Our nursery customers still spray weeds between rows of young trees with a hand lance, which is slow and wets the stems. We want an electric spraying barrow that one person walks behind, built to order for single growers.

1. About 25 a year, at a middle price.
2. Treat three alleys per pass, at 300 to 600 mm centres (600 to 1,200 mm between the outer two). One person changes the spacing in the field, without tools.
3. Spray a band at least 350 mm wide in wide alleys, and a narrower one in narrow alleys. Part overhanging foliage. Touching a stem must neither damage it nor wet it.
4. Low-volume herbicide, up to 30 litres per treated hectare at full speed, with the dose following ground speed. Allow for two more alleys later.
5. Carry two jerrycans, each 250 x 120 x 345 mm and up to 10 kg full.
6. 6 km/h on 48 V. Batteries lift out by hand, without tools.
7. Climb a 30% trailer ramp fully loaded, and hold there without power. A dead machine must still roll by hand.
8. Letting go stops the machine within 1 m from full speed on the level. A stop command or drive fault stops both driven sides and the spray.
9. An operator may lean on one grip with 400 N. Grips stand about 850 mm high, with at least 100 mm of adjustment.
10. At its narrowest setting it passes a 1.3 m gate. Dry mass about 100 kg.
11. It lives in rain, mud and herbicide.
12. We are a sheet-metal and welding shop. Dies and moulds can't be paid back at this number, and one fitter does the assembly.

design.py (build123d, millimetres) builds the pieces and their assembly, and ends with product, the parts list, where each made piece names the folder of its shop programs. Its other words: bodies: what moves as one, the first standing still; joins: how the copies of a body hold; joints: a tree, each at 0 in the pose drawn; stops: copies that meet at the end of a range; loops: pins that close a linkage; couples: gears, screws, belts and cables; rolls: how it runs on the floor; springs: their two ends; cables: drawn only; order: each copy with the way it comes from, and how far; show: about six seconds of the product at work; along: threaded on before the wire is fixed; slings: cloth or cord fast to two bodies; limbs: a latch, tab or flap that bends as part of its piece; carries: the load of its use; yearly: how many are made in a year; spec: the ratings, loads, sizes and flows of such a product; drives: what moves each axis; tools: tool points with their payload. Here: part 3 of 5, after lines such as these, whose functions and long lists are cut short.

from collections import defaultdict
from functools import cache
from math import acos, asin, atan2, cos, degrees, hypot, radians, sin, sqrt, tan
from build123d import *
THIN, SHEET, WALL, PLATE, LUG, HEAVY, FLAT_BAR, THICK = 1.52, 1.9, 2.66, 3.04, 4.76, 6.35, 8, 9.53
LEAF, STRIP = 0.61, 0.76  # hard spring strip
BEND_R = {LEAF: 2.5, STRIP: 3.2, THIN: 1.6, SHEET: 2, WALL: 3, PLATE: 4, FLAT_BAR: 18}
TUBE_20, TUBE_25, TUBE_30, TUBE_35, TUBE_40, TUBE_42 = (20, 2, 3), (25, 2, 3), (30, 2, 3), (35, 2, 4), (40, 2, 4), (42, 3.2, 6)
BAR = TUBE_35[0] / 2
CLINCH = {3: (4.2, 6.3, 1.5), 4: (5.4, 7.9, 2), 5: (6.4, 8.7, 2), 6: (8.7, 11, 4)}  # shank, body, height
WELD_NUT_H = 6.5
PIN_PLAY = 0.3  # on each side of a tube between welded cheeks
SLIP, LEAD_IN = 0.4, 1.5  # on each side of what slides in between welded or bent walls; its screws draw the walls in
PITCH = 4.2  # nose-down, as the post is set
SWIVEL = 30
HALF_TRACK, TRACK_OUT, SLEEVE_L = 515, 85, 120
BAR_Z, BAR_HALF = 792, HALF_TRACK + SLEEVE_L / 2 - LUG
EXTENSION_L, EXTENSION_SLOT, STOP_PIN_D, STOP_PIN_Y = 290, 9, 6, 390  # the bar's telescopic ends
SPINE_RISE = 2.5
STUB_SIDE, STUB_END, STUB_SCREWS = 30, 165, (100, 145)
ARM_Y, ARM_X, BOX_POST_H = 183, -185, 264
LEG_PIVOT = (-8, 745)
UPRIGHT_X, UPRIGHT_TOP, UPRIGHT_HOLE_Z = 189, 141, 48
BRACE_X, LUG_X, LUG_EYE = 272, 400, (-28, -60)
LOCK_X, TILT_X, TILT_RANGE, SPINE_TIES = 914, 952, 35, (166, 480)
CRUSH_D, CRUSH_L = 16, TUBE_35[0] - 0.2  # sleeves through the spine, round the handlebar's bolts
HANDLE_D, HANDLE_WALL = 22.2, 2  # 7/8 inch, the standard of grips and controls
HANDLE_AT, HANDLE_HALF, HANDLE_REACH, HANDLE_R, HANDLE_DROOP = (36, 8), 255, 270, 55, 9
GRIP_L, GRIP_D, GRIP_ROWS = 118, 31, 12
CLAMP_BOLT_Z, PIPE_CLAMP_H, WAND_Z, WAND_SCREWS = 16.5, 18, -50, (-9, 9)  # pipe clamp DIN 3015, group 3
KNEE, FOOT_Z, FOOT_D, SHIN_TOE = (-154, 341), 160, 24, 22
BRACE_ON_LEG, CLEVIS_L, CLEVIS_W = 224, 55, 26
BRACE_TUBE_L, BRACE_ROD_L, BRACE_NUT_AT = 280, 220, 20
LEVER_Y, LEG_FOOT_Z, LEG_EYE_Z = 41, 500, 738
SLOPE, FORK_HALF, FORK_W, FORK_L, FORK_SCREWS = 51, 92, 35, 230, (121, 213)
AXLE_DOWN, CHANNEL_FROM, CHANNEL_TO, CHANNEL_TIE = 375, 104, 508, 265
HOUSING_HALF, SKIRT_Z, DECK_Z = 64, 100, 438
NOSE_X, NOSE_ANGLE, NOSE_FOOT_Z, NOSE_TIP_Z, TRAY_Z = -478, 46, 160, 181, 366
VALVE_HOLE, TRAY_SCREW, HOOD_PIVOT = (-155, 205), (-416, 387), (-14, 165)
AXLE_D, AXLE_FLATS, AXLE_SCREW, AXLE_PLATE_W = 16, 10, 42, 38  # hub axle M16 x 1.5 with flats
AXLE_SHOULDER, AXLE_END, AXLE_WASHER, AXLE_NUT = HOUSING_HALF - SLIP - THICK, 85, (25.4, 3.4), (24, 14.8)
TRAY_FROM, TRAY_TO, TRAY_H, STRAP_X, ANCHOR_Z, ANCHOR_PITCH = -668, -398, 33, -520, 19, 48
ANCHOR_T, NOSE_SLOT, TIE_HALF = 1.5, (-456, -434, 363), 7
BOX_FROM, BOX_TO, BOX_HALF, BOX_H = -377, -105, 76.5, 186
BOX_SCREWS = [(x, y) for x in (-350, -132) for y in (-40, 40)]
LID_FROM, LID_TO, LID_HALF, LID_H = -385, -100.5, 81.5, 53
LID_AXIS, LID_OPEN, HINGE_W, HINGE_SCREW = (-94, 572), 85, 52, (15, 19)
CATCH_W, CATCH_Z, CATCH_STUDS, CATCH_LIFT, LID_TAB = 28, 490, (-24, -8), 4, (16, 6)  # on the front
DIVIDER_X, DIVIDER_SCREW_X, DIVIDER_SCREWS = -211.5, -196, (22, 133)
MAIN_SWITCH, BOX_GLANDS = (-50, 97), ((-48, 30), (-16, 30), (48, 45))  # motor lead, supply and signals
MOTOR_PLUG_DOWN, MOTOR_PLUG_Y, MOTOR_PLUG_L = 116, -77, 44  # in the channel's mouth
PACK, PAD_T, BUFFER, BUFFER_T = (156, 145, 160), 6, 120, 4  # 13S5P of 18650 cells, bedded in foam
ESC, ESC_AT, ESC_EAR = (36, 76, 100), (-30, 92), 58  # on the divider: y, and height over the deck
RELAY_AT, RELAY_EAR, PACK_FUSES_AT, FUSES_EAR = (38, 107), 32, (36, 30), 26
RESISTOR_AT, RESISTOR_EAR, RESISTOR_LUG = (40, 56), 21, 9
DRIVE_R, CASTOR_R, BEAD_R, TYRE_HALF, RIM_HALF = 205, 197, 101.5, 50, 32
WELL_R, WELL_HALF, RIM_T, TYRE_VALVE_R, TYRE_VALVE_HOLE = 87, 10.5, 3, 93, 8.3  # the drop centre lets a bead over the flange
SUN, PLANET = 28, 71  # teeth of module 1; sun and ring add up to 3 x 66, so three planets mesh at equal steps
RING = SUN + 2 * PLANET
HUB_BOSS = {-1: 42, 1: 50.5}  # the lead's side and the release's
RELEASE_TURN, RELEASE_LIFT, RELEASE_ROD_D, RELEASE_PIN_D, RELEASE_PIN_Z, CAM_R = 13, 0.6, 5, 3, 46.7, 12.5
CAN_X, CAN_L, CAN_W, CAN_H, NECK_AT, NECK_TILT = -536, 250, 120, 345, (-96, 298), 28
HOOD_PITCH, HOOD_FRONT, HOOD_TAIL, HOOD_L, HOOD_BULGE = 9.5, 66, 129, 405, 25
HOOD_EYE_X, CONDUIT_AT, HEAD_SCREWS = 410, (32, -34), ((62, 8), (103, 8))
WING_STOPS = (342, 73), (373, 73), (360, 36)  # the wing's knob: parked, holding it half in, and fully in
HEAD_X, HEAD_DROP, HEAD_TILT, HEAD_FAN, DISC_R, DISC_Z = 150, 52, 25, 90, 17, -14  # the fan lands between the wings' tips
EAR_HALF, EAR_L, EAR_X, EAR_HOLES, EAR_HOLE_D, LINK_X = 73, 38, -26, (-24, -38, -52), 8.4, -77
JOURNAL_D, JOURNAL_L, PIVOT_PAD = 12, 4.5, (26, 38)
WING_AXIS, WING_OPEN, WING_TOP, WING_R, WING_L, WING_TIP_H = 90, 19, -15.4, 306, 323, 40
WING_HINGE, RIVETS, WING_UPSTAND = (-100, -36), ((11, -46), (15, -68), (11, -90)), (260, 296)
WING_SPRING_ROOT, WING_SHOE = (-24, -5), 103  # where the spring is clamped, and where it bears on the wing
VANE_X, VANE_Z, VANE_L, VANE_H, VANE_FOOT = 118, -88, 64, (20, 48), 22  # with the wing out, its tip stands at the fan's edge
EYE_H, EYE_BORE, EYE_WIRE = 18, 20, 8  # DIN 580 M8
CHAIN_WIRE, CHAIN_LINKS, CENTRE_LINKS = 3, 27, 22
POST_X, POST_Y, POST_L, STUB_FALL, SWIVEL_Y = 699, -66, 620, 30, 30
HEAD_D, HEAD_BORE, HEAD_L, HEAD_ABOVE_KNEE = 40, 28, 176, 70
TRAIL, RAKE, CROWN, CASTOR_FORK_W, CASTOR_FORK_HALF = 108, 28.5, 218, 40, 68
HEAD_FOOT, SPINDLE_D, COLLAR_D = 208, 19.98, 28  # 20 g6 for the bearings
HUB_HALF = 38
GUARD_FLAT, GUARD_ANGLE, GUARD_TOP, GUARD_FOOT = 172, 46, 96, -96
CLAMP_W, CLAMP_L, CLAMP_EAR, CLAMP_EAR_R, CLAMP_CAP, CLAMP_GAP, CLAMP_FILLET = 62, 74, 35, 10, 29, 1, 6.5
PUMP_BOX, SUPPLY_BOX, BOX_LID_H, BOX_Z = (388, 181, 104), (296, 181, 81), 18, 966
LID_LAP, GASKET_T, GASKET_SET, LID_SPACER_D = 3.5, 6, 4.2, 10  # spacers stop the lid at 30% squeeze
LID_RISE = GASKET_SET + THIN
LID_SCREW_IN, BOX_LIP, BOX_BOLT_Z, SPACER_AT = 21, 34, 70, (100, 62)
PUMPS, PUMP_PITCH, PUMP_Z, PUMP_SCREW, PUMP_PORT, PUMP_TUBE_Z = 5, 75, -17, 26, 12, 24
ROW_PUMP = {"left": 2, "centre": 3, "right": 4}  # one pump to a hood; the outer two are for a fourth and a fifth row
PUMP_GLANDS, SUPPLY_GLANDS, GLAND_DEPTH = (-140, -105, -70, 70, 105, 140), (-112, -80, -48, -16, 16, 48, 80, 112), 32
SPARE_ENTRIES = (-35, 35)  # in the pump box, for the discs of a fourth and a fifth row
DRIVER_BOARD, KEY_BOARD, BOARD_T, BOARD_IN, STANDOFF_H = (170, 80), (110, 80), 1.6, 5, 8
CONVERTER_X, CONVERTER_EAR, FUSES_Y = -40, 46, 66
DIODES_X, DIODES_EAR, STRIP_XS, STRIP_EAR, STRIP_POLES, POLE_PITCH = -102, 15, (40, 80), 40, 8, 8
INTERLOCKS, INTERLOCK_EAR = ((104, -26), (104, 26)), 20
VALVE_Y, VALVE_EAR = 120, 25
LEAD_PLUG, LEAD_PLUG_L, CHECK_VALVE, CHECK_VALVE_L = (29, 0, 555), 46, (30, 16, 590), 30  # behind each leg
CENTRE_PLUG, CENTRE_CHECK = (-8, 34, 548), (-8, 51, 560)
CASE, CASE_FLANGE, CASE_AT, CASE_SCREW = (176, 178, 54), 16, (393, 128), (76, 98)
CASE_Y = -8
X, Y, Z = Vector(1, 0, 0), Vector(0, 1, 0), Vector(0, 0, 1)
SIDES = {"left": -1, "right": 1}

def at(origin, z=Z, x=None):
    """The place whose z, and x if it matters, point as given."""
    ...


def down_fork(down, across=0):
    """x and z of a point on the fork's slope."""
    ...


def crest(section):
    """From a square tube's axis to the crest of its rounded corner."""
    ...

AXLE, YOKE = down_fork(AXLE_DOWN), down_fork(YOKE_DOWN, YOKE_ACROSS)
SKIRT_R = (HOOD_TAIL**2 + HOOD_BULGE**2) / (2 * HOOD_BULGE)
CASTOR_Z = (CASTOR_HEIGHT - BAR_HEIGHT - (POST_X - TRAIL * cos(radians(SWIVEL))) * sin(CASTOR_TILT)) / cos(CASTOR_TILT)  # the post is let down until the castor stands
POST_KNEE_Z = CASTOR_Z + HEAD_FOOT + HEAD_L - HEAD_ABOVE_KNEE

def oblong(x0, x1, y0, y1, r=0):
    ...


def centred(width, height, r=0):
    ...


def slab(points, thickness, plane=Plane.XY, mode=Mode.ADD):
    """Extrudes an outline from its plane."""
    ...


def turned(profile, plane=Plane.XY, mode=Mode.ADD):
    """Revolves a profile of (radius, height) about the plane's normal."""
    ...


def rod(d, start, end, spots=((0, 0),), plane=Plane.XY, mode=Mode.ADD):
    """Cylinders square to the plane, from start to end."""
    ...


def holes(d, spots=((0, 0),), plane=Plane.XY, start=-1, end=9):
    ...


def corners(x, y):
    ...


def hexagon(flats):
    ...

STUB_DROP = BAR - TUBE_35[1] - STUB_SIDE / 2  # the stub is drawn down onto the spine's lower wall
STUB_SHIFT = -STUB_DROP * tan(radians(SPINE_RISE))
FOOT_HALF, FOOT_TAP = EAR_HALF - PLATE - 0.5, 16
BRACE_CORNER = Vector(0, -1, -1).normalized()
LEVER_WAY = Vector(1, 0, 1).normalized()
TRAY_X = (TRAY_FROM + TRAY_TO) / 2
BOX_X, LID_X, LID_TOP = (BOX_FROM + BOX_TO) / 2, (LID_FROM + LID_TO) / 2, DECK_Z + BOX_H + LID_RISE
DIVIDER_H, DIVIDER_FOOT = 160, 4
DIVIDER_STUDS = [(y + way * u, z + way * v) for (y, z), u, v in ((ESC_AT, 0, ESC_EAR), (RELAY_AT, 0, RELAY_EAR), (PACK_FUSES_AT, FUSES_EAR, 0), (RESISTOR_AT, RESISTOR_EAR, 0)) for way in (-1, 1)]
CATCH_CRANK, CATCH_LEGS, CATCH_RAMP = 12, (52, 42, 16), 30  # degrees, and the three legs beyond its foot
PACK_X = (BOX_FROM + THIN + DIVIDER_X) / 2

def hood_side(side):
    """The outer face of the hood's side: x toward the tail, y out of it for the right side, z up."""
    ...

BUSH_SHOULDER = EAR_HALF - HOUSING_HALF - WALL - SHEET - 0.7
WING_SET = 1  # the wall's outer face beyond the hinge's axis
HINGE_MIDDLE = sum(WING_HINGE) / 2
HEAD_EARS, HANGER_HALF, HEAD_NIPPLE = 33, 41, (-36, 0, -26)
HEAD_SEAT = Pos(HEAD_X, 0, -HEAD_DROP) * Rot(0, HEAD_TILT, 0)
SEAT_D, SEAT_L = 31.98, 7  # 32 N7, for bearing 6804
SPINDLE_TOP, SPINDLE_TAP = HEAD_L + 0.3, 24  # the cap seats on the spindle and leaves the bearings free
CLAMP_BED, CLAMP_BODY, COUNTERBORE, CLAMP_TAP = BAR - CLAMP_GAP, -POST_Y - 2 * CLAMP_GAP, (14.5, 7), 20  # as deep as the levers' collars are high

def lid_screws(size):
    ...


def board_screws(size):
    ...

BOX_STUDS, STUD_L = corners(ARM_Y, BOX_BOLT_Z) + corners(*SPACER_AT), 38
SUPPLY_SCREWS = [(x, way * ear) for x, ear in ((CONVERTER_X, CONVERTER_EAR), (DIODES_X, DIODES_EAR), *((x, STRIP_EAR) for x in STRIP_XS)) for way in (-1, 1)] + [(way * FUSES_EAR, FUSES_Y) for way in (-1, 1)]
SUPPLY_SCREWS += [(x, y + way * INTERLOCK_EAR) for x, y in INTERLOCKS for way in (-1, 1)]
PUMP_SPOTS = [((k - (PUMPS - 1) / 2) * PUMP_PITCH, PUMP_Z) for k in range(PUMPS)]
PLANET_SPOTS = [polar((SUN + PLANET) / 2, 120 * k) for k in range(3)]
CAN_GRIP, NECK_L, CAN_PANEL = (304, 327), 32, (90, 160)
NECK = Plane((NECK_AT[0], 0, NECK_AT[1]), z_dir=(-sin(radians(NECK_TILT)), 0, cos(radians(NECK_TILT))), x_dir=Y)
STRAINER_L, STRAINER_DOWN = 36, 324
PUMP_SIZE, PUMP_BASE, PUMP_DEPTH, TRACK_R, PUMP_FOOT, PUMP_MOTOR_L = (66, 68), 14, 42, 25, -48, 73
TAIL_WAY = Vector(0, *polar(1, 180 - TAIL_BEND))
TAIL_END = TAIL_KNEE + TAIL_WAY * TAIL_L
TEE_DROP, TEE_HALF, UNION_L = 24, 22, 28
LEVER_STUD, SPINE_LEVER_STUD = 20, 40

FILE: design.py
@cache
def make_glide_plug():
    """Drawn free: its shank is tight in the extension, and its head rubs in the crossbar."""
    with BuildPart() as part:
        slab(centred(TUBE_35[0] - 3.4, TUBE_35[0] - 3.4, 3), 6)
        chamfer(part.edges().group_by(Axis.Z)[-1], 1)
        slab(centred(TUBE_30[0] - 3.4, TUBE_30[0] - 3.4, 2), 14, Plane.XY.offset(-14))
        slab(centred(20, 20, 2), 16, Plane.XY.offset(-14), Mode.SUBTRACT)
    return part.part


# ---------------------------------------------------------------- bought: fasteners and bearings

HEX = {4: (7, 3.2, 5, 2.8), 5: (8, 4.7, 6.2, 3.5), 6: (10, 5.2, 7, 4), 8: (13, 6.8, 9.2, 5.3), 10: (16, 8.4, 11.4, 6.4), 12: (18, 10.8, 14.4, 7.5)}  # flats, nut, lock nut, head
BUTTON_HEAD = {3: (5.7, 1.65, 2), 4: (7.6, 2.2, 2.5), 5: (9.5, 2.75, 3), 6: (10.5, 3.3, 4), 8: (14, 4.4, 5)}  # across, height, key
WASHER = {5: (5.3, 10, 1), 6: (6.4, 12, 1.6), 8: (8.4, 16, 1.6), 10: (10.5, 20, 2), 12: (13, 24, 2.5)}
LID_WASHER = (6.4, 18, 1.6)
BEARINGS = {6003: (17, 22.8, 35, 10), 6903: (17, 21.2, 30, 7), 6804: (20, 23.8, 32, 7), 6201: (12, 18, 32, 10)}  # bore, inner ring, outside, width


def shank(d, length):
    return [(0, -length), (d / 2 - 0.5, -length), (d / 2, 0.5 - length), (d / 2, 0)]


@cache
def make_button_screw(d, length):
    across, height, key = BUTTON_HEAD[d]
    with BuildPart() as part:
        turned([*shank(d, length), (across / 2, 0), (across / 2, 0.15 * height), (0.4 * across, 0.65 * height), (0.24 * across, height), (0, height)])
        slab(hexagon(key), height, Plane.XY.offset(0.4 * height), Mode.SUBTRACT)
    return part.part


@cache
def make_cap_screw(d, length):
    with BuildPart() as part:
        turned([*shank(d, length), (HEX[d][0] / 2, 0), (HEX[d][0] / 2, d - 0.7), (HEX[d][0] / 2 - 0.7, d), (0, d)])
        slab(hexagon(0.75 * d), d, Plane.XY.offset(0.45 * d), Mode.SUBTRACT)
    return part.part


@cache
def make_hex_bolt(d, length):
    with BuildPart() as part:
        turned([*shank(d, length), (0, 0)])
        slab(hexagon(HEX[d][0]), HEX[d][3])
    return part.part


SHOULDER_L = 4


@cache
def make_shoulder_screw():
    with BuildPart() as part:
        turned([*shank(6, 9), (4, 0), (4, SHOULDER_L), (6.5, SHOULDER_L), (6.5, SHOULDER_L + 3.1), (0, SHOULDER_L + 3.1)])
        slab(centred(1.6, 14), 2, Plane.XY.offset(SHOULDER_L + 1.5), Mode.SUBTRACT)
    return part.part


@cache
def make_nut(d, flats, height):
    with BuildPart() as part:
        slab(hexagon(flats), height)
        holes(d, end=height)
    return part.part


@cache
def make_lock_nut(d):
    flats, height, top, _ = HEX[d]
    with BuildPart() as part:
        slab(hexagon(flats), height)
        turned([(0, height), (0.47 * flats, height), (0.4 * flats, top), (0, top)])
        holes(d, end=top)
    return part.part


@cache
def make_dome_nut():
    with BuildPart() as part:
        slab(hexagon(10), 4.8)
        turned([(0, 4.8), (4.75, 4.8), (4.75, 12, 4.5), (0, 12)])
        holes(6, end=7.2)
    return part.part


@cache
def make_washer(d):
    bore, outside, t = WASHER[d]
    with BuildPart() as part:
        turned(oblong(bore / 2, outside / 2, 0, t))
    return part.part


@cache
def make_lid_washer():
    bore, outside, t = LID_WASHER
    with BuildPart() as part:
        turned(oblong(bore / 2, outside / 2, 0, t))
    return part.part


@cache
def make_axle_washer():
    with BuildPart() as part:
        turned(oblong(AXLE_D / 2 + 0.5, AXLE_WASHER[0] / 2, 0, AXLE_WASHER[1]))
    return part.part


@cache
def make_clinch_nut(d):
    neck, body, height = CLINCH[d]
    with BuildPart() as part:
        turned([(d / 2, -0.9), (neck / 2, -0.9), (neck / 2, 0), (body / 2, 0), (body / 2, height), (d / 2, height)])
    return part.part


@cache
def make_standoff():
    with BuildPart() as part:
        turned(oblong(1.5, CLINCH[3][0] / 2, 0, STANDOFF_H))
    return part.part


@cache
def make_stud(d, length):
    with BuildPart() as part:
        rod(d, 0, length)
    return part.part


@cache
def make_stop_pin():
    r, length = STOP_PIN_D / 2, TUBE_35[0]
    with BuildPart() as part:
        turned([(r - 1.2, 0), (r - 0.4, 0), (r, 1), (r, length - 1), (r - 0.4, length), (r - 1.2, length)])
    return part.part


@cache
def make_set_screw():
    with BuildPart() as part:
        turned([*shank(4, 8), (0, 0)])
        slab(hexagon(2), 3, Plane.XY.offset(-2.5), Mode.SUBTRACT)
    return part.part


@cache
def make_rivet(grip):
    head = [(2, 0), (3.5, 0), (2.8, 1.5), (1.4, 2.3), (0, 2.4)]
    with BuildPart() as part:
        turned([(u, -grip - v) for u, v in reversed(head)] + head)
    return part.part


@cache
def make_bearing_ring(number, outer):
    bore, middle, outside, width = BEARINGS[number]
    with BuildPart() as part:
        turned(oblong(middle / 2 + 0.05, outside / 2, 0, width) if outer else oblong(bore / 2, middle / 2, 0, width))
    return part.part


# ---------------------------------------------------------------- how it goes together
# Screws and nuts that have no nylon insert take medium threadlocker, except for hand levers, hand knobs and their nuts

GREEN, RED, LIME, GREY = "#12a045 paint", "#dc1f26 paint", "#4fe035 paint", "#e4e7ee paint"
S235, S355, DC01, INOX, ALU_SHEET = "mild steel S235", "structural steel S355", "steel DC01", "stainless steel 304", "aluminium 5052-H32"
BLACK, STEEL = "black plastic", "stainless steel"

STANCE = Pos(AXLE[0], 0, DRIVE_R) * Rot(0, -PITCH, 0) * Pos(-AXLE[0], 0, -AXLE[1])

SPINE = STANCE * Pos(0, 0, BAR_Z) * Rot(0, -SPINE_RISE, 0)

places, bodies, pieces = defaultdict(list), defaultdict(list, frame=[]), {}
joins, joints, stops, loops, couples, drives, springs, limbs, slings, cables = ([] for _ in range(10))


def point(frame, p=(0, 0, 0)):
    return [round(v, 3) for v in (frame * Pos(*p)).position]


def heading(frame, v):
    return [round(c, 6) for c in ((frame * Pos(*v)).position - frame.position).normalized()]


class Bench:
    """A sub-assembly: copies are placed in its frame and listed in the order in which they go in."""

    def __init__(self, name, frame, body):
        self.name, self.frame, self.body, self.steps = name, frame, body, []

    def copy(self, piece, place, body=None):
        places[piece].append(self.frame * place)
        name = f"{piece}-{len(places[piece])}"
        bodies[body or self.body].append(name)
        return name

    def step(self, names, way=None, travel=40, path=None, **more):
        if path:
            more["path"] = [point(Location((0, 0, 0), self.frame.orientation), move) for move in path]
        elif way:
            more.update({"from": heading(self.frame, way), "travel": travel})
        self.steps.append({"put": names, **more})

    def put(self, piece, place, way=None, travel=40, body=None, in_place=None, **held):
        """One copy; weld=[...], press=[...] and the like name what it is joined to."""
        name = self.copy(piece, place, body)
        self.step([name], way, travel, **({"in_place": in_place} if in_place else {}))
        joins.extend([name, other, how] for how, others in held.items() for other in others)
        return name

    def take(self, group, way=None, travel=80, path=None):
        self.steps.append({"group": group.name, "steps": group.steps})
        self.step(["@" + group.name], way, travel, path)

    def fit(self, piece, spots, way, travel, body=None, path=None, **held):
        """Several copies of a small part, each along its own z."""
        names = [self.copy(piece, at(spot, way), body) for spot in spots]
        self.step(names, way, travel, path)
        joins.extend([name, other, how] for name in names for how, others in held.items() for other in others)
        return names

    def screws(self, kind, d, length, spots, way, washer=False, travel=0):
        lift = Vector(way) * (WASHER[d][2] if washer else 0)
        if washer:
            self.fit(f"Washer M{d}", spots, way, 5)
        return self.fit(f"{kind} M{d}x{length}", [Vector(spot) + lift for spot in spots], way, travel or length + 2)

    def lock_nuts(self, d, spots, way, washer=False):
        lift = Vector(way) * (WASHER[d][2] if washer else 0)
        if washer:
            self.fit(f"Washer M{d}", spots, way, 2.5 * d)
        return self.fit(f"Lock nut M{d}", [Vector(spot) + lift for spot in spots], way, 2 * d)

    def clinch(self, d, spots, way, sheet):
        return self.fit(f"Clinch nut M{d}", spots, way, 5, press=[sheet])

    def panel(self, piece, d, spots, way, travel=35, path=None):
        names = self.fit(piece, spots, way, travel)
        for spot in spots:
            self.fit(f"Panel nut M{d}", [Vector(spot) - Vector(way) * THIN], -Vector(way), travel - 8, path=path(spot) if path else None)
        return names

    def joint(self, name, kind, on, moves, where, axis, **more):
        joints.append({"name": name, "type": kind, "on": on, "moves": moves, "at": point(self.frame, where), "axis": heading(self.frame, axis), **more})

    def bearing(self, number, place, way, travel, inner, outer):
        names = [self.copy(f"Bearing {number} {ring}", place, body) for ring, body in (("inner", inner), ("outer", outer))]
        if way:
            self.step(names, way, travel)
        return names


def stop(joint, value, a, b):
    stops.append({"joint": joint, "at": value, "between": [a, b]})


def hang_chain(bench, piece, top, foot, normal, eyes):
    """From one eye to the other, both in the product's frame; the first link's plane holds the normal."""
    top, foot = Vector(*top), Vector(*foot)
    run = (foot - top).normalized()
    first = top + run * CHAIN_SEAT[piece]
    CHAIN_SPAN[piece] = round((foot - first).length - CHAIN_SEAT["Chain"], 2)
    return bench.put(piece, bench.frame.inverse() * at(first, run.cross(Vector(*normal)), run), in_place="opened", linked=eyes)


CHAIN_SEAT, CHAIN_SPAN = {"Chain": (EYE_BORE - CHAIN_WIRE) / 2 - 0.2, "Centre chain": 2.1}, {}
CAP = NECK.location * Pos(0, 0, NECK_L - 24)
machine = Bench("machine", STANCE, "frame")

# The crossbar's weldment
bar = Bench("crossbar", STANCE, "frame")
crossbar = bar.put("Crossbar", at((0, 0, BAR_Z), Z, Y))
bar.put("Spine stub", STANCE.inverse() * SPINE * Pos(STUB_SHIFT, 0, -STUB_DROP), X, weld=[crossbar])
box_arms = {}
for side in (-1, 1):
    box_arms[side] = bar.put("Box arm", at((0, side * ARM_Y, BAR_Z), Z, -X), -X, weld=[crossbar])
    box_post = bar.put("Box post", at((ARM_X, side * ARM_Y, BAR_Z), X, Z), Z, weld=[box_arms[side]])
    bar.put("Tube cap 25", Pos(ARM_X, side * ARM_Y, BAR_Z + BOX_POST_H), Z, weld=[box_post])
    bar.put("Leg lug", at((LEG_PIVOT[0], side * (BAR + PIN_PLAY + LUG / 2) + LUG / 2, LEG_PIVOT[1]), -Y, X), -Z, weld=[crossbar])
VALVE_STUDS = [Vector(0, side * VALVE_Y + way * VALVE_EAR, BAR_Z + BAR) for side in (-1, 1) for way in (-1, 1)]
bar.fit("Weld stud", VALVE_STUDS, Z, 10, weld=[crossbar])
bar.put("Cable tie 25", at((-34, ARM_Y, BAR_Z), X, Z), in_place="tied", tie=[box_arms[1]])
bar.put("Cable tie 25", at((ARM_X, ARM_Y, BAR_Z + 72), Z, -Y), in_place="tied", tie=[box_post])
machine.take(bar)

# The spine slides onto the stub
back = Bench("spine", SPINE, "frame")
spine = back.put("Spine", Pos())
upright = back.put("Upright", at((UPRIGHT_X, 0, 0), X, Z), Z, weld=[spine])
back.put("Upright cap", Pos(UPRIGHT_X, 0, UPRIGHT_TOP), Z, weld=[upright])
chain_lug = back.put("Chain lug", at((LUG_X - LUG / 2, 0, 0), X, Y), -Y, weld=[spine])
for piece, x in (("Crush sleeve", LOCK_X), ("Pivot sleeve", TILT_X)):
    back.put(piece, at((x, -CRUSH_L / 2, 0), Y), Y, weld=[spine])
rear = Bench("rear", SPINE, "frame")
rear.steps = machine.steps
rear.take(back, X, STUB_END)
rear.screws("Hex bolt", 8, 25, [(x + STUB_SHIFT, 0, -BAR) for x in STUB_SCREWS], -Z, washer=True)


def drive_wheel(name, frame, module):
    """The hub motor in its tyre, along z, with the two plates that take its torque."""
    wheel, rotor, release = f"{name} wheel", f"{name} rotor", f"{name} brake release"
    hub = Bench(wheel, frame, module)
    axle, stator = hub.copy("Hub axle", Pos()), hub.copy("Hub stator", Pos())
    fixed = [hub.copy("Hub winding", Pos()), hub.copy("Hub winding", Pos(0, 0, -38) * Rot(180, 0, 0)), *(hub.copy(piece, Pos()) for piece in ("Hall board", "Planet carrier", "Brake magnet", "Brake plate", "Lead guard"))]
    lever, pusher = hub.copy("Release lever", Pos(), release), hub.copy("Release rod", Pos())
    hub.joint(release, "hinge", module, release, (0, 0, RELEASE_PIN_Z), -Z, range=[0, RELEASE_TURN], holds_by=[lever, axle])  # the unit's ball detent holds it at both ends
    for value in (0, RELEASE_TURN):
        stop(release, value, lever, pusher)
    sun, ring, shell = hub.copy("Hub rotor", Pos(), rotor), hub.copy("Ring gear", Pos(), wheel), hub.copy("Hub shell", Pos(), wheel)
    moving = [hub.copy("Hub cover", Pos(), wheel), hub.copy("Release seal", Pos(0, 0, HUB_BOSS[1] - 6), wheel), hub.copy("Hub seal", Pos(0, 0, -HUB_BOSS[-1]), wheel)]
    for z in (HUB_BOSS[1] - 16, 6 - HUB_BOSS[-1]):
        moving += hub.bearing(6003, Pos(0, 0, z), None, 0, module, wheel)
    for z in (-3, 4.5):
        moving += hub.bearing(6903, Pos(0, 0, z), None, 0, module, rotor)
    hub.joint(wheel, "hinge", module, wheel, (0, 0, 0), Z)
    hub.joint(rotor, "hinge", module, rotor, (0, 0, 0), Z)
    for k, spot in enumerate(PLANET_SPOTS, 1):
        planet = f"{name} planet {k}"
        moving.append(hub.copy("Planet gear", Pos(*spot), planet))
        hub.joint(planet, "hinge", module, planet, (*spot, 0), Z)
        couples.append({"follows": planet, "drive": wheel, "ratio": RING / PLANET, "between": [moving[-1], ring], "unit": True})
    couples.append({"follows": rotor, "drive": planet, "ratio": -PLANET / SUN, "between": [sun, moving[-1]], "unit": True})
    drives.append({"joint": wheel, "by": [stator, sun], "rated": 65, "peak": 110, "speed": 480, "brake": True})
    hub.step([axle, stator, sun, ring, shell, lever, pusher, *fixed, *moving])
    hub.fit("Tyre valve", [(TYRE_VALVE_R, 0, -WELL_HALF)], -Z, 40, body=wheel, press=[shell])
    hub.put("Drive tyre", Pos(), body=wheel, in_place="opened", press=[shell])  # levered over the flange from the drop centre, and held by its air
    for way in (-1, 1):
        hub.put("Axle plate", at((0, 0, way * AXLE_SHOULDER), way * Z, X), way * Z, 35)
        hub.fit("Axle washer", [(0, 0, way * (AXLE_SHOULDER + THICK))], way * Z, 25)
        hub.fit("Axle nut", [(0, 0, way * (AXLE_SHOULDER + THICK + AXLE_WASHER[1]))], way * Z, 20)
    return hub


def hood(name, frame):
    """Roof, skirt and bracket are welded; then come the head, the eye and the wings."""
    body = f"{name} hood"
    bench = Bench(body, frame, body)
    roof = bench.put("Hood roof", Pos())
    bench.clinch(5, [(x, way * y, 0) for x, y in WING_STOPS for way in (-1, 1)], -Z, roof)
    skirt = bench.put("Hood skirt", Pos(HOOD_L + HOOD_BULGE - SKIRT_R, 0, 0), -Z, 60, weld=[roof])
    bracket = bench.put("Hood bracket", at((0, 0, EAR_HOLES[1]), -X, Z), -X, weld=[roof])
    head = Bench(f"{name} head", frame, body)
    hanger = head.put("Head bracket", Pos(0, 0, -THIN))
    head.clinch(5, [(x, y, -THIN) for x, y in HEAD_SCREWS], -Z, hanger)
    seat, disc = Bench(f"{name} head", frame * HEAD_SEAT, body), f"{name} disc"
    seat.steps = head.steps
    unit = [seat.copy("Head body", Pos()), seat.copy("Head motor", Pos()), seat.copy("Atomiser disc", Pos(), disc)]
    seat.step(unit, X, 70)
    seat.screws("Button screw", 4, 10, [(0, way * HEAD_EARS, -THIN) for way in (-1, 1)], -Z, travel=50)
    seat.joint(disc, "hinge", body, disc, (0, 0, DISC_Z), Z)
    drives.append({"joint": disc, "by": unit[1:], "rated": 0.004, "peak": 0.015, "speed": 40000})  # drops of 0.25, from 150 mL/min at most
    bench.take(head, -Z, 140)
    bench.screws("Button screw", 5, 6, [(x, y, THIN) for x, y in HEAD_SCREWS], Z)
    bench.panel("Conduit gland", 20, [(*CONDUIT_AT, THIN)], Z)
    bench.eye = bench.put("Eye bolt", Pos(HOOD_EYE_X, 0, THIN), Z, 20)
    bench.lock_nuts(8, [(HOOD_EYE_X, 0, 0)], -Z)
    # For narrow rows these knobs go into the other nuts, and hold the wings half or fully in by their upstands; the vanes narrow the fan to suit
    bench.fit("Wing knob", [(WING_STOPS[0][0], way * WING_STOPS[0][1], THIN) for way in (-1, 1)], Z, 15)
    for hand, side in SIDES.items():
        wing, pin = f"{name} {hand} wing", hood_side(side) * Pos(WING_AXIS, -side * WING_SET, 0)
        swung = pin * Rot(0, 0, side * WING_OPEN)
        inner, outer = Bench(wing, frame * pin, body), Bench(wing, frame * swung, wing)
        inner.steps = bench.steps
        panel = outer.put(f"Wing {hand}", Pos(0, 0, WING_TOP - THIN))
        outer.put("Wing vane", at((VANE_X + THIN + BEND_R[THIN], side * (WING_SET - THIN), VANE_Z), -side * Y, X), -Z, 60, weld=[panel])
        leaves = [inner.copy(f"Hinge leaf {hand}", Pos()), outer.copy(f"Hinge flap {hand}", Pos())]
        outer.step(leaves, -Z, 110)
        outer.fit("Rivet", [(u, side * WING_SET, z) for u, z in RIVETS], side * Y, 10)
        inner.take(outer, -Z, 140)
        spring = inner.put("Wing spring", at((0, side * (WING_SET - 3), HINGE_MIDDLE), -side * Y, X), -side * Y, 15)
        inner.put("Spring clamp", at((0, side * (WING_SET - 3 - LEAF), HINGE_MIDDLE), -side * Y, X), -side * Y, 15)
        inner.fit("Spring rivet", [(-u, side * WING_SET, z) for u, z in RIVETS], side * Y, 10)
        inner.joint(wing, "hinge", body, wing, (0, 0, HINGE_MIDDLE), side * Z, range=[-WING_OPEN - 0.3, 0])
        springs.append({"copy": spring, "from": [body, point(inner.frame, (-RIVETS[1][0], side * (WING_SET - 3), HINGE_MIDDLE))], "to": [wing, point(outer.frame, (WING_SHOE, side * (WING_SET - THIN), HINGE_MIDDLE))]})
        stop(wing, 0, panel, roof)
        stop(wing, -WING_OPEN - 0.3, panel, skirt)
    return bench, point(frame, (HOOD_EYE_X, 0, THIN + EYE_H))


def hood_frame(frame, pivot, ear_x):
    return frame * Pos(pivot[0], 0, pivot[1]) * Rot(0, HOOD_PITCH, 0) * Pos(-ear_x, 0, -EAR_HOLES[0])


def battery_box(name, frame, module):
    box = Bench(f"{name} battery box", frame, module)
    shell = box.put("Battery box", Pos(BOX_X, 0, DECK_Z))
    box.fit("Stud M4x10", [(BOX_FROM + THIN, 0, CATCH_Z + u) for u in CATCH_STUDS], -X, 12, press=[shell])
    box.clinch(5, [(BOX_TO - THIN, way * HINGE_SCREW[0], LID_AXIS[1] - HINGE_SCREW[1]) for way in (-1, 1)], -X, shell)
    walls = []
    for side in (-1, 1):
        walls.append(box.put("Battery box side", at((0, side * (BOX_HALF + THIN / 2) + THIN / 2, DECK_Z), -Y, X), side * Y, weld=[shell]))
    box.panel("Main switch", 16, [(BOX_TO, MAIN_SWITCH[0], DECK_Z + MAIN_SWITCH[1])], X)
    box.panel("Cable gland", 16, [(BOX_TO, y, DECK_Z + z) for y, z in BOX_GLANDS], X)
    wall = Bench(f"{name} divider", frame, module)
    divider = wall.put("Divider", at((DIVIDER_X, 0, DECK_Z + DIVIDER_FOOT + DIVIDER_H / 2), X, Y))
    wall.fit("Stud M4x10", [(DIVIDER_X, y, DECK_Z + z) for y, z in DIVIDER_STUDS], X, 12, press=[divider])
    for side in (-1, 1):
        wall.clinch(4, [(DIVIDER_SCREW_X, side * (BOX_HALF - SLIP - THIN), DECK_Z + z) for z in DIVIDER_SCREWS], -side * Y, divider)
    for piece, (y, z) in (("Motor controller", ESC_AT), ("Relay", RELAY_AT), ("Fuse block", PACK_FUSES_AT), ("Precharge resistor", RESISTOR_AT)):
        wall.put(piece, at((DIVIDER_X + THIN, y, DECK_Z + z), X, Y), X, 50)
    wall.lock_nuts(4, [(DIVIDER_X + THIN + 2.5, y, DECK_Z + z) for y, z in DIVIDER_STUDS], X)
    middle = DECK_Z + THIN + PAD_T + PACK[2] / 2
    wall.put("Battery buffer", at((DIVIDER_X, 0, middle), -X, Y), -X, 10, glue=[divider])
    for spot, way, sheet in (((BOX_FROM + THIN, 0), X, shell), ((PACK_X, -BOX_HALF), Y, walls[0]), ((PACK_X, BOX_HALF), -Y, walls[1])):
        box.put("Battery buffer", at((*spot, middle), way, Z), Z, 180, glue=[sheet])
    lid = Bench(f"{name} lid", frame, f"{name} lid")
    cover = lid.put("Battery lid", at((LID_X, 0, LID_TOP), -Z, X))
    lid.clinch(5, [(LID_TO - THIN, way * HINGE_SCREW[0], LID_AXIS[1] + HINGE_SCREW[1]) for way in (-1, 1)], -X, cover)
    seal = lid.put("Battery lid gasket", Pos(LID_X, 0, LID_TOP - THIN - GASKET_T), -Z, 60, glue=[cover])
    return box, wall, lid, shell, cover, seal


def drive_module(name, side):
    module, frame = f"{name} module", STANCE * Pos(0, side * HALF_TRACK, 0)
    bench, outer = Bench(module, frame, module), HOUSING_HALF + WALL
    down = Vector(down_fork(1)[0], 0, down_fork(1)[1] - LEG_FOOT_Z)
    on_fork = lambda s, y, across=0: (down_fork(s, across)[0], y, down_fork(s, across)[1])
    # Housing, TIG welded
    deck = bench.put("Deck", Pos(0, 0, DECK_Z - SHEET))
    bench.clinch(6, [(x, y, DECK_Z - SHEET) for x, y in BOX_SCREWS], -Z, deck)
    plates, channels = [], []
    for hand, way in SIDES.items():
        wall = Bench(f"{name} {hand} wall", frame, module)
        plates.append(wall.put(f"Side plate {hand}", at((0, way * (HOUSING_HALF + WALL / 2) + WALL / 2, 0), -Y, X)))
        beam = Bench(f"{name} {hand} channel", frame, module)
        channel = beam.put(f"Channel {hand}", at((0, way * FORK_HALF, LEG_FOOT_Z), -way * Y, down))
        channels.append(channel)
        beam.fit("Weld nut stainless", [on_fork(s, way * (FORK_HALF - SHEET)) for s in FORK_SCREWS], -way * Y, 30, weld=[channel])
        wall.take(beam, way * Y, 30)
        bench.take(wall, way * Y)
        joins.extend([[channel, plates[-1], "weld"], [plates[-1], deck, "weld"]])
    joins.append([*plates, "weld"])
    # Wheel, up the slots under the channels; its lead follows into the left one
    bench.put("Lead trim", at(on_fork(AXLE_DOWN, -HOUSING_HALF), -Y, -down), down, 280, glue=[plates[0]])
    bench.take(drive_wheel(name, frame * at(on_fork(AXLE_DOWN, 0), Y, down.cross(Y)), module), path=[down * 150, Vector(0, 0, -230)])
    for way in (-1, 1):
        bench.screws("Button screw", 6, 10, [on_fork(AXLE_DOWN, way * outer, across) for across in (-AXLE_SCREW, AXLE_SCREW)], way * Y)
    bench.put("Lead tie", at(on_fork(CHANNEL_TIE, -FORK_HALF), down, down.cross(Y)), in_place="tied", tie=[channels[0]])
    # Tray
    shelf = Bench(f"{name} tray", frame, module)
    tray, anchors = shelf.put("Can tray", Pos(TRAY_X, 0, TRAY_Z)), []
    for way in (-1, 1):
        shelf.clinch(5, [(TRAY_SCREW[0], way * (HOUSING_HALF - THIN), TRAY_SCREW[1])], -way * Y, tray)
        studs = [Vector(STRAP_X + u * ANCHOR_PITCH / 2, way * HOUSING_HALF, TRAY_Z + ANCHOR_Z) for u in (-1, 1)]
        shelf.fit("Stud M5x12", [stud - way * Y * THIN for stud in studs], way * Y, 14, press=[tray])
        anchors.append(shelf.put("Strap anchor", at((STRAP_X, way * HOUSING_HALF, TRAY_Z + ANCHOR_Z), way * Y, -way * X), way * Y))
        shelf.lock_nuts(5, [stud + way * Y * ANCHOR_T for stud in studs], way * Y)
    bench.take(shelf, -X, 100)
    for way in (-1, 1):
        bench.screws("Button screw", 5, 8, [(TRAY_SCREW[0], way * outer, TRAY_SCREW[1])], way * Y)
    # Battery box
    box, wall, lid, shell, cover, seal = battery_box(name, frame, module)
    bench.take(box, Z, 60)
    bench.screws("Button screw", 6, 10, [(x, y, DECK_Z + THIN) for x, y in BOX_SCREWS], Z)
    bench.take(wall, Z, 200)
    for way in (-1, 1):
        bench.screws("Button screw", 4, 6, [(DIVIDER_SCREW_X, way * (BOX_HALF + THIN), DECK_Z + z) for z in DIVIDER_SCREWS], way * Y)
    pad = bench.put("Battery pad", Pos(PACK_X, 0, DECK_Z + THIN), Z, 200, glue=[shell])
    bench.put("Battery pack", Pos(PACK_X, 0, DECK_Z + THIN + PAD_T), Z, 200, rests=[pad])
    bench.take(lid, Z, 60)
    pin = at((LID_AXIS[0], 0, LID_AXIS[1]), -Y, X)
    hinge = [bench.copy("Lid hinge leaf", pin), bench.copy("Lid hinge flap", pin, lid.body)]
    bench.step(hinge, X, 20)
    bench.screws("Button screw", 5, 10, [(BOX_TO + 6, way * HINGE_SCREW[0], LID_AXIS[1] - HINGE_SCREW[1]) for way in (-1, 1)], X)
    lid.steps = bench.steps
    lid.screws("Button screw", 5, 10, [(LID_TO + 6, way * HINGE_SCREW[0], LID_AXIS[1] + HINGE_SCREW[1]) for way in (-1, 1)], X)
    catch = bench.put("Lid catch", at((BOX_FROM, 0, CATCH_Z), -X, Z), -X, 20)
    bench.lock_nuts(4, [(BOX_FROM - STRIP, 0, CATCH_Z + u) for u in CATCH_STUDS], -X)
    limbs.append({"name": f"{name} catch", "of": catch, "box": [[0, -CATCH_W, -1], [sum(CATCH_LEGS) + 10, CATCH_W, 30]], "at": point(frame, (BOX_FROM, 0, CATCH_Z)), "axis": heading(frame, -Y), "range": [0, CATCH_LIFT]})
    # Leg, MIG welded
    fork = Bench(f"{name} leg", frame, module)
    leg = fork.put("Leg", at((0, 0, 0), X, Z))
    yoke = fork.put("Yoke", at((YOKE[0], 0, YOKE[1]), -down, Y), -Z, weld=[leg])
    sleeve = fork.put("Sleeve", at((0, 0, BAR_Z), Z, Y), Z, weld=[leg])
    for way in (-1, 1):
        fork.put("Fork arm", at((0, way * (FORK_HALF + SLIP + LUG / 2) - LUG / 2, LEG_FOOT_Z), Y, down), way * Y, weld=[yoke])
    lever_seats = [Vector(0, way * LEVER_Y, BAR_Z) for way in (-1, 1)]
    fork.fit("Weld nut", [seat + LEVER_WAY * crest(TUBE_42) for seat in lever_seats], LEVER_WAY, 10, weld=[sleeve])
    fork.fit("Weld nut", [(TUBE_40[0] / 2, 0, LEG_EYE_Z)], X, 10, weld=[leg])
    leg_eye = fork.put("Eye bolt", at((TUBE_40[0] / 2 + WELD_NUT_H, 0, LEG_EYE_Z), X, Z), X, 20)
    for z in (545, 720):
        fork.put("Cable tie 40", at((0, 0, z), Z, -side * Y), in_place="tied", tie=[leg])
    bench.take(fork, path=[down.cross(Y) * (FORK_W + 5), -down * 240])  # from the side, where the channels' bends lead it on
    for way in (-1, 1):
        bench.screws("Button screw", 8, 16, [on_fork(s, way * (FORK_HALF + SLIP + LUG)) for s in FORK_SCREWS], way * Y, washer=True)
    bench.joint(f"{name} lid", "hinge", module, lid.body, (LID_AXIS[0], 0, LID_AXIS[1]), Y, range=[0, LID_OPEN], holds_by=[catch, cover], after={f"{name} catch": CATCH_LIFT})
    stop(f"{name} lid", 0, seal, shell)
    stop(f"{name} lid", LID_OPEN, hinge[1], hinge[0])
    # Onto the crossbar, which the extension then closes
    machine.take(bench, side * Y, 160)
    bench.steps = machine.steps
    end = Bench(f"{name} extension", STANCE * at((0, 0, BAR_Z), X, side * Y), f"{name} extension")
    end_cap = end.put("Extension cap", at((BAR_HALF + LUG, 0, 0), X, Y))
    guide = end.put("Extension guide", at((BAR_HALF, 0, 0), X, Y), -X, weld=[end_cap])
    extension = end.put("Bar extension", Pos(), -X, weld=[guide])
    glide = end.put("Glide plug", at((BAR_HALF - EXTENSION_L, 0, 0), -X, Y), -X, 20, press=[extension])
    machine.take(end, side * Y, EXTENSION_L + 20)
    stop_pin = machine.put("Stop pin", at((-BAR, side * STOP_PIN_Y, BAR_Z), X), X, press=[crossbar])
    end.joint(end.body, "slide", "frame", end.body, (BAR_HALF, 0, 0), X, range=[0, TRACK_OUT], holds_by=[glide, crossbar])
    stop(end.body, 0, guide, crossbar)
    stop(end.body, TRACK_OUT, extension, stop_pin)
    levers = [bench.put("Clamp lever", at(seat + LEVER_WAY * crest(TUBE_35), LEVER_WAY, (1, 0, -1)), LEVER_WAY, 16) for seat in lever_seats]
    inward = HALF_TRACK - SLEEVE_L / 2 - ARM_Y - TUBE_25[0] / 2
    folded = {f"{row} {hand} wing": -WING_OPEN for row in (name, "centre") for hand in SIDES}
    # Tracks of 510 to 1200. Beyond 1030 the extension comes out with the sleeve, which rides on its guide; the inner lever bites the bar, the outer one bar or extension.
    # Under 800 the castor swings round once the post is set back by 80
    bench.joint(f"{name} track", "slide", "frame", module, (0, 0, BAR_Z), side * Y, range=[-inward, TRACK_OUT], holds_by=[levers[side < 0], crossbar], after={"swivel": -SWIVEL, end.body: TRACK_OUT, **folded})
    stop(f"{name} track", -inward, sleeve, box_arms[side])
    stop(f"{name} track", TRACK_OUT, sleeve, end_cap)
    # Hood on its two links
    cowl, eye = hood(name, hood_frame(frame, HOOD_PIVOT, LINK_X))
    for way in (-1, 1):
        bench.put("Pivot pad", at((HOOD_PIVOT[0], way * outer, HOOD_PIVOT[1]), way * Y, -way * X), way * Y, 15)
        bench.fit("Pivot bush", [(HOOD_PIVOT[0], way * (outer + SHEET), HOOD_PIVOT[1])], way * Y, 15)
    bench.take(cowl, X, 60)
    cowl.steps = machine.steps
    for way in (-1, 1):
        cowl.put("Hood link", at((0, way * (EAR_HALF + PLATE / 2) + PLATE / 2, 0), -Y, X), way * Y, 10)
        cowl.screws("Hex bolt", 8, 20, [(EAR_X, way * (EAR_HALF + PLATE), z) for z in EAR_HOLES[::2]], way * Y, washer=True)
        cowl.lock_nuts(8, [(EAR_X, way * (EAR_HALF - PLATE), z) for z in EAR_HOLES[::2]], -way * Y)
        bench.screws("Button screw", 8, 25, [(HOOD_PIVOT[0], way * (outer + SHEET + BUSH_SHOULDER + JOURNAL_L), HOOD_PIVOT[1])], way * Y, washer=True)
        bench.lock_nuts(8, [(HOOD_PIVOT[0], way * HOUSING_HALF, HOOD_PIVOT[1])], -way * Y)
    bench.joint(cowl.body, "hinge", module, cowl.body, (HOOD_PIVOT[0], 0, HOOD_PIVOT[1]), -Y, range=[0, 25], holds_by="load")
    chain = hang_chain(bench, "Chain", point(frame, (TUBE_40[0] / 2 + WELD_NUT_H + EYE_H, 0, LEG_EYE_Z)), eye, Y, [leg_eye, cowl.eye])
    slings.append([chain, module, cowl.body])
    bench.step([bench.copy("Motor plug", at(on_fork(MOTOR_PLUG_DOWN, MOTOR_PLUG_Y), -down))], path=[-down * 16, down.cross(Y) * 60])
    bench.put("Lead plug", Pos(LEAD_PLUG), X, 60)
    bench.put("Check valve", Pos(CHECK_VALVE), X, 60)
    # Can
    filled, foot = Bench(f"{name} can", frame, module), Pos(CAN_X, 0, TRAY_Z + THIN)
    can = filled.put("Can", foot)
    filled.put("Strainer", foot * CAP * Pos(0, 0, -STRAINER_DOWN), NECK.z_dir, STRAINER_DOWN + 40)
    cap = filled.put("Can cap", foot * CAP, NECK.z_dir, 30)
    filled.put("Suction elbow", foot * CAP * Rot(0, 0, 180), NECK.z_dir, 60, press=[cap])
    bench.take(filled, Z, 120)
    joins.append([can, tray, "rests"])
    belt = Pos(STRAP_X, 0, TRAY_Z + THIN) * Rot(0, 0, 90 - 90 * side)
    bench.put("Strap", belt, in_place="tied", tie=[can, *anchors])  # its ends are loops, sewn round the anchors' rings
    bench.put("Strap buckle", belt, X)
    return frame, cowl.frame


MODULES = {name: drive_module(name, side) for name, side in SIDES.items()}

# Centre leg, brace and hood
lean = Vector(KNEE[0] - LEG_PIVOT[0], 0, KNEE[1] - LEG_PIVOT[1]).normalized()
hip = Vector(LEG_PIVOT[0], 0, LEG_PIVOT[1])
strut = Bench("centre leg", STANCE, "centre leg")
centre_leg = strut.put("Centre leg", at(hip, lean.cross(Y) * -1, lean))
shin = strut.put("Centre shin", at((KNEE[0], 0, KNEE[1]), -X, -Z), -Z, weld=[centre_leg])
strut.put("Centre foot", at((KNEE[0], 0, FOOT_Z), Y), Y, 100, weld=[shin])
strut.put("Cable tie 35", at(hip + lean * 275, lean, Y), in_place="tied", tie=[centre_leg])
machine.take(strut, -Z, 60)
strut.steps = machine.steps
machine.screws("Hex bolt", 8, 60, [hip - Y * (BAR + PIN_PLAY + LUG)], -Y, washer=True)
machine.lock_nuts(8, [hip + Y * (BAR + PIN_PLAY + LUG)], Y, washer=True)
brace_top, brace_foot = (STANCE.inverse() * SPINE * Pos(BRACE_X, 0, 0)).position, hip + lean * BRACE_ON_LEG
slant = (brace_foot - brace_top).normalized()
brace = Bench("brace", STANCE * at(brace_top, slant.cross(Y), slant), "brace tube")
brace_span = (brace_foot - brace_top).length
brace_tube = brace.put("Brace tube", Pos())
for way in (-1, 1):
    brace.put("Brace clevis", at((CLEVIS_L, 0, 0), -X, way * Z), -X, weld=[brace_tube])
brace_seat = Vector(CLEVIS_L + BRACE_TUBE_L - BRACE_NUT_AT, 0, 0)
brace.fit("Weld nut", [brace_seat + BRACE_CORNER * crest(TUBE_25)], BRACE_CORNER, 10, weld=[brace_tube])
for x in (CLEVIS_L + 60, CLEVIS_L + 190):
    brace.put("Cable tie 25", at((x, 0, 0), X, -Z), in_place="tied", tie=[brace_tube])
slider = Bench("brace rod", brace.frame, "brace rod")
brace_rod = slider.put("Brace rod", at((brace_span, 0, 0), Z, -X))
rod_clevis = [slider.put("Rod clevis", at((brace_span - CLEVIS_L, 0, 0), X, way * Z), X, weld=[brace_rod]) for way in (-1, 1)]
brace.take(slider, X, 200)
brace_lever = brace.put("Clamp lever", at(brace_seat + BRACE_CORNER * crest(TUBE_20), BRACE_CORNER, -X), BRACE_CORNER, 16)
machine.take(brace, (1, 0, -1), 80)
for body, end in (("brace tube", brace_top), ("brace rod", brace_foot)):
    bench = Bench(body, STANCE, body)
    bench.steps = machine.steps
    bench.screws("Hex bolt", 8, 55, [end - Y * (BAR + PIN_PLAY + PLATE)], -Y)
    bench.lock_nuts(8, [end + Y * (BAR + PIN_PLAY + PLATE)], Y, washer=True)
BRACE_IN, BRACE_OUT = round(2 * CLEVIS_L + BRACE_TUBE_L - brace_span, 2), 15
machine.joint("centre leg", "hinge", "frame", "centre leg", hip, Y)
machine.joint("brace swing", "hinge", "frame", "brace tube", brace_top, Y)
# Further out the chain is hooked anew; the rod pulls right out once its pin is drawn
machine.joint("brace length", "slide", "brace tube", "brace rod", brace_top, slant, range=[BRACE_IN, BRACE_OUT], holds_by=[brace_lever, brace_rod], comes_out=True, after={"swivel": 180 - SWIVEL, "centre hood": 20})
loops.append({"between": ["brace rod", "centre leg"], "at": point(STANCE, brace_foot), "axis": [0, 1, 0]})
stop("brace length", BRACE_IN, rod_clevis[0], brace_tube)
strut.put("Lead plug", Pos(CENTRE_PLUG), (1, 0, -1), 60)
strut.put("Check valve", Pos(CENTRE_CHECK), Y, 60)
centre_hood, centre_eye = hood("centre", hood_frame(STANCE, (KNEE[0], FOOT_Z), EAR_X))
machine.take(centre_hood, X, 50)
for way in (-1, 1):
    strut.fit("Shoulder screw", [(KNEE[0], way * FOOT_HALF, FOOT_Z)], way * Y, 20)
machine.joint("centre hood", "hinge", "centre leg", "centre hood", (KNEE[0], 0, FOOT_Z), -Y, range=[0, 20], holds_by="load")
slings.append([hang_chain(machine, "Centre chain", point(SPINE, (LUG_X, *LUG_EYE)), centre_eye, X, [chain_lug, centre_hood.eye]), "frame", "centre hood"])

# Castor: x forward of its axle is negative, the swivel stands at x = TRAIL
CASTOR = SPINE * Pos(POST_X, SWIVEL_Y, CASTOR_Z) * Rot(0, 0, SWIVEL) * Pos(-TRAIL, 0, 0)
rake = Vector(sin(radians(RAKE)), 0, cos(radians(RAKE)))
castor = Bench("castor", CASTOR, "fork")
castor_fork = castor.put("Castor fork", at(rake * CROWN, -rake, Y.cross(rake)))
spindle = castor.put("Spindle", Pos(TRAIL, 0, HEAD_FOOT), Z, weld=[castor_fork])
wheel = Bench("castor wheel", CASTOR * at((0, 0, 0), Y, X), "castor wheel")
castor_rim = wheel.put("Castor rim", Pos())
wheel.fit("Tyre valve", [(TYRE_VALVE_R, 0, -WELL_HALF)], -Z, 40, press=[castor_rim])
wheel.put("Castor tyre", Pos(), in_place="opened", press=[castor_rim])  # levered over the flange from the drop centre, and held by its air
joins.append([wheel.bearing(6201, Pos(0, 0, -HUB_HALF), -Z, 20, "fork", "castor wheel")[1], castor_rim, "press"])
wheel.put("Hub sleeve", Pos(), Z, 80, body="fork")
joins.append([wheel.bearing(6201, Pos(0, 0, HUB_HALF - 10), Z, 20, "fork", "castor wheel")[1], castor_rim, "press"])
for way in (-1, 1):
    wheel.fit("Wheel spacer", [(0, 0, way * HUB_HALF)], way * Z, 20, body="fork")
castor.take(wheel, -rake, 240)
guard = Bench("guard", CASTOR, "fork")
halves = [guard.put("Guard half", at((0, way * CASTOR_FORK_HALF, (GUARD_TOP + GUARD_FOOT) / 2), way * Y, X), way * Y) for way in (-1, 1)]
joins.append([*halves, "weld"])
castor.take(guard, -Z, 320)
castor.fit("Washer M12", [(0, -CASTOR_FORK_HALF - SHEET, 0)], -Y, 5)
castor.fit("Castor axle", [(0, -CASTOR_FORK_HALF - SHEET - WASHER[12][2], 0)], -Y, 165)
castor.lock_nuts(12, [(0, CASTOR_FORK_HALF + SHEET, 0)], Y)
castor.joint("castor wheel", "hinge", "fork", "castor wheel", (0, 0, 0), Y)
castor.joint("swivel", "hinge", "post", "fork", (TRAIL, 0, HEAD_FOOT + HEAD_L / 2), Z, holds_by="load")

column = Bench("post", SPINE, "post")
knee, head_foot = Vector(POST_X, POST_Y, POST_KNEE_Z), Vector(POST_X, SWIVEL_Y, CASTOR_Z + HEAD_FOOT)
fall = Vector(0, cos(radians(STUB_FALL)), -sin(radians(STUB_FALL)))
post = column.put("Post", at(knee, Y, Z))
column.put("Tube cap 35", Pos(knee + Z * POST_L), Z, weld=[post])
post_stub = column.put("Post stub", at(knee, X.cross(fall), fall), fall, weld=[post])
head_tube = column.put("Head tube", Pos(head_foot), Y, weld=[post_stub])
for lift, way in ((0, -Z), (HEAD_L - SEAT_L, Z)):
    joins.append([column.bearing(6804, Pos(head_foot + Z * lift), way, 15, "fork", "post")[1], head_tube, "press"])
column.take(castor, -Z, 200)
column.put("Spindle cap", at(head_foot + Z * (SPINDLE_TOP + 5), -Z), Z, 15, body="fork")
spindle_bolt, = column.fit("Hex bolt M8x20", [head_foot + Z * (SPINDLE_TOP + 5)], Z, 25, body="fork")

# Cross clamp: one cap squeezes the spine, the other the post
clamp = Bench("clamp", SPINE * Pos(POST_X, POST_Y / 2, 0), "clamp")
clamp.steps = machine.steps
clamp.put("Clamp body", at((0, 0, 0), Y, Z), -Y)

spine_cap = clamp.put("Clamp cap", at((0, CLAMP_GAP - POST_Y / 2, 0), Y, Z), Y)
seat = CLAMP_GAP - POST_Y / 2 + CLAMP_CAP - COUNTERBORE[1]
for z in (-CLAMP_EAR, CLAMP_EAR):  # by hand, to set the post back for narrow rows
    clamp.put("Spine lever", at((0, seat - SPINE_LEVER_STUD, z), Y, X), Y, SPINE_LEVER_STUD + 2)
rear.take(column, -Y, 30)
post_cap = clamp.put("Clamp cap", at((0, POST_Y / 2 - CLAMP_GAP, 0), -Y, X), -Y)
clamp.screws("Cap screw", 8, 40, [(x, -seat, 0) for x in (-CLAMP_EAR, CLAMP_EAR)], -Y)

# Handlebar and its controls
handle = Bench("handlebar", SPINE * Pos(TILT_X, 0, 0), "handlebar")
BARS = Pos(HANDLE_AT[0], 0, HANDLE_AT[1]) * Rot(0, HANDLE_DROOP, 0)
handlebar = handle.put("Handlebar", BARS)
cheeks = [handle.put("Handlebar cheek", at((0, way * (BAR + LUG / 2) + LUG / 2, 0), -Y, X), -X, weld=[handlebar]) for way in (-1, 1)]
left, right = (Bench(name, handle.frame * BARS * Pos(HANDLE_REACH, side * HANDLE_HALF, 0), "handlebar") for name, side in SIDES.items())
left.steps = right.steps = handle.steps
control = Pos(-GRIP_L - 13, 0, 0)
throttle = [right.copy("Throttle", control), right.copy("Throttle display", control)]
right.step(throttle, X, 200)
switch = [left.copy(piece, control) for piece in ("Direction switch", "Switch cover", "Switch button")]
left.step(switch, X, 160)
for grip in (left, right):
    grip.fit("Set screw", [(-GRIP_L - 13, 0, -HANDLE_D / 2 - 8)], -Z, 15)
    grip.put("Grip", Pos(), X, 130, press=[handlebar])
clip_x = -GRIP_L - 42
for way in (-1, 1):
    left.put("Pipe clamp", Pos(clip_x, 0, 0) * Rot(0, 0, 90 - 90 * way), way * Y, 25, clamp=[handlebar])
left.put("Switch plate", at((clip_x, -PIPE_CLAMP_H, 0), -Y, X), -Y, 20)
left.screws("Hex bolt", 6, 45, [(clip_x, PIPE_CLAMP_H, z) for z in (-CLAMP_BOLT_Z, CLAMP_BOLT_Z)], Y, washer=True)
left.fit("Dome nut", [(clip_x, -PIPE_CLAMP_H - SHEET, z) for z in (-CLAMP_BOLT_Z, CLAMP_BOLT_Z)], -Y, 15)
left.step([left.copy(piece, Pos(clip_x, 0, 0)) for piece in ("Wand switch", "Wand tip")], -Z, 40)
left.screws("Button screw", 4, 10, [(clip_x + x, -PIPE_CLAMP_H - SHEET, WAND_Z) for x in WAND_SCREWS], -Y)
rear.take(handle, X, 90)  # its cheeks are welded 0.3 wider than the spine, and drawn as the bolts close them
rear.screws("Hex bolt", 8, 60, [(TILT_X, -BAR - LUG, 0)], -Y, washer=True)
rear.lock_nuts(8, [(TILT_X, BAR + LUG, 0)], Y, washer=True)
for x in SPINE_TIES:
    rear.put("Spine tie", at((x, 0, 0), X, -Z), in_place="tied", tie=[spine])
lock_bolt, = rear.screws("Hex bolt", 10, 65, [(LOCK_X, -BAR - LUG, 0)], -Y, washer=True)
rear.lock_nuts(10, [(LOCK_X, BAR + LUG, 0)], Y, washer=True)
rear.joint("handlebar tilt", "hinge", "frame", "handlebar", (TILT_X, 0, 0), Y, range=[0, TILT_RANGE], holds_by=[cheeks[0], spine])
for value in (0, TILT_RANGE):
    stop("handlebar tilt", value, cheeks[0], lock_bolt)
WHEELBASE, POST_DROP = (-151.9, 160), (-242.6, 100)
rear.joint("wheelbase", "slide", "frame", "clamp", (POST_X, 0, 0), X, range=WHEELBASE, holds_by=[spine_cap, spine])
# The post has no stop downward: it leaves the clamp 295 below its place, and is used to 100
rear.joint("post height", "slide", "clamp", "post", (POST_X, POST_Y, 0), -Z, range=POST_DROP, holds_by=[post_cap, post], comes_out=True)
stop("wheelbase", WHEELBASE[1], spine_cap, cheeks[1])
stop("wheelbase", WHEELBASE[0], halves[1], "Hood roof-3")
stop("post height", POST_DROP[0], spindle_bolt, spine_cap)

# Pump box and supply box, back to back on the two posts; z points out of each lid, y is up
PUMP_FRAME = STANCE * at((ARM_X + TUBE_25[0] / 2, 0, BOX_Z), X, Y)
SUPPLY_FRAME = STANCE * at((ARM_X - TUBE_25[0] / 2, 0, BOX_Z), -X, -Y)


def wall_box(name, frame, size, glands, studs=()):
    bench = Bench(name.lower(), frame, "frame")
    shell = bench.put(name, Pos())
    if studs:
        bench.fit("Stud", [(x, y, THIN) for x, y in studs], -Z, 10, press=[shell])
    for way in (-1, 1):
        end = Bench(f"{name.lower()} end {way}", frame, "frame")
        sheet = end.put(name + " end", at((way * size[0] / 2, 0, 0), -way * X, -way * Y), weld=[shell])
        end.clinch(6, [(x, y, size[2] - THIN) for x, y in lid_screws(size) if x * way > 0], -Z, sheet)
        bench.take(end, way * X, 50)
    bench.panel("Cable gland", 16, [(x, -size[1] / 2, GLAND_DEPTH) for x in glands], -Y, path=lambda spot: [(0, 30, 0), (-spot[0] / 2, 0, 0), (0, 0, size[2])])
    lid = Bench(name.lower() + " lid", frame * Pos(0, 0, size[2] + LID_RISE), "frame")
    cover = lid.put(name + " lid", Rot(0, 180, 0))
    gasket = lid.put(name + " gasket", Pos(0, 0, -THIN - GASKET_T), -Z, 20, glue=[cover])
    lid.fit("Lid spacer", [(x, y, -THIN) for x, y in lid_screws(size)], -Z, 20, press=[gasket])
    return bench, shell, lid


def mount_board(bench, piece, size, sheet):
    bench.fit("Standoff", [(x, y, 0) for x, y in board_screws(size)], Z, 12, press=[sheet])
    bench.put(piece, Pos(0, 0, STANDOFF_H), Z, 110)
    bench.screws("Button screw", 3, 6, [(x, y, STANDOFF_H + BOARD_T) for x, y in board_screws(size)], Z)


pump_box, pump_shell, pump_lid = wall_box("Pump box", PUMP_FRAME, PUMP_BOX, PUMP_GLANDS, BOX_STUDS)
pump_box.panel("Blanking screw", 16, [(x, -PUMP_BOX[1] / 2, GLAND_DEPTH) for x in SPARE_ENTRIES], -Y, path=lambda spot: [(0, 30, 0), (0, 0, PUMP_BOX[2])])
mount_board(pump_box, "Driver board", DRIVER_BOARD, pump_shell)
for k, (x, y) in enumerate(PUMP_SPOTS, 1):
    rotor, spot = f"pump {k}", Pos(x, y, 0)
    unit = [pump_lid.copy("Pump motor", spot), pump_lid.copy("Pump rotor", spot, rotor), *(pump_lid.copy(piece, spot) for piece in ("Pump body", "Pump tube", "Pump cover"))]
    pump_lid.step(unit, Z, 80)
    pump_lid.screws("Button screw", 4, 10, [(x, y + way * PUMP_SCREW, -THIN) for way in (-1, 1)], -Z)
    pump_lid.joint(rotor, "hinge", "frame", rotor, (x, y, 20), -Z)
    drives.append({"joint": rotor, "by": unit[:2], "rated": 0.3, "peak": 0.9, "speed": 1350})
supply_box, supply_shell, supply_lid = wall_box("Supply box", SUPPLY_FRAME, SUPPLY_BOX, SUPPLY_GLANDS)
supply_box.clinch(4, [(x, y, 0) for x, y in SUPPLY_SCREWS], -Z, supply_shell)
for piece, spot in (("Converter", (CONVERTER_X, 0)), ("Fuse block", (0, FUSES_Y)), ("Diode module", (DIODES_X, 0)), *(("Terminal strip", (x, 0)) for x in STRIP_XS), *(("Interlock relay", spot) for spot in INTERLOCKS)):
    supply_box.put(piece, Pos(*spot, THIN), Z, 90)
supply_box.screws("Button screw", 4, 6, [(x, y, THIN + 2.5) for x, y in SUPPLY_SCREWS], Z, travel=90)
for side in (-1, 1):
    machine.put("Section valve", Pos(0, side * VALVE_Y, BAR_Z + BAR), Z, 30)
machine.lock_nuts(5, [stud + Z * 3 for stud in VALVE_STUDS], Z)
machine.take(pump_box, X, 45)
pump_box.steps = machine.steps
pump_box.fit("Box spacer", [(x, y, -TUBE_25[1]) for x, y in corners(ARM_Y, BOX_BOLT_Z)], -Z, 45)
pump_box.lock_nuts(6, [(x, y, -TUBE_25[0] - TUBE_25[1]) for x, y in corners(ARM_Y, BOX_BOLT_Z)], -Z)
pump_box.fit("Box spacer", [(x, y, 0) for x, y in corners(*SPACER_AT)], -Z, 45)
machine.take(supply_box, -X, 40)
supply_box.steps = machine.steps
supply_box.fit("Lock nut M6", [(x, y, THIN) for x, y in corners(*SPACER_AT)], Z, 90)
for box, lid, size in ((pump_box, pump_lid, PUMP_BOX), (supply_box, supply_lid, SUPPLY_BOX)):
    box.take(lid, Z, 70)
    box.fit("Lid washer", [(x, y, size[2] + LID_RISE) for x, y in lid_screws(size)], Z, 5)
    box.screws("Button screw", 6, 16, [(x, y, size[2] + LID_RISE + LID_WASHER[2]) for x, y in lid_screws(size)], Z)
pump_lid.steps = machine.steps
for k, (x, y) in enumerate(PUMP_SPOTS, 1):
    pump_lid.put("Tee", at((x - PUMP_PORT, y + PUMP_FOOT, PUMP_TUBE_Z), Y, X), -Y, 15, press=[f"Pump tube-{k}"])
    union = pump_lid.put("Union", at(TAIL_END + (x, y, 0), -TAIL_WAY, X), TAIL_WAY, 15, press=[f"Pump tube-{k}"])
    if k not in ROW_PUMP.values():
        pump_lid.fit("Blanking plug", [TAIL_END + (x, y, 0) + TAIL_WAY * UNION_L], TAIL_WAY, 15, press=[union])

# Controller; z points at the operator, y is up
CONSOLE = SPINE * at((CASE_AT[0] + LUG, CASE_Y, CASE_AT[1]), X, Y)
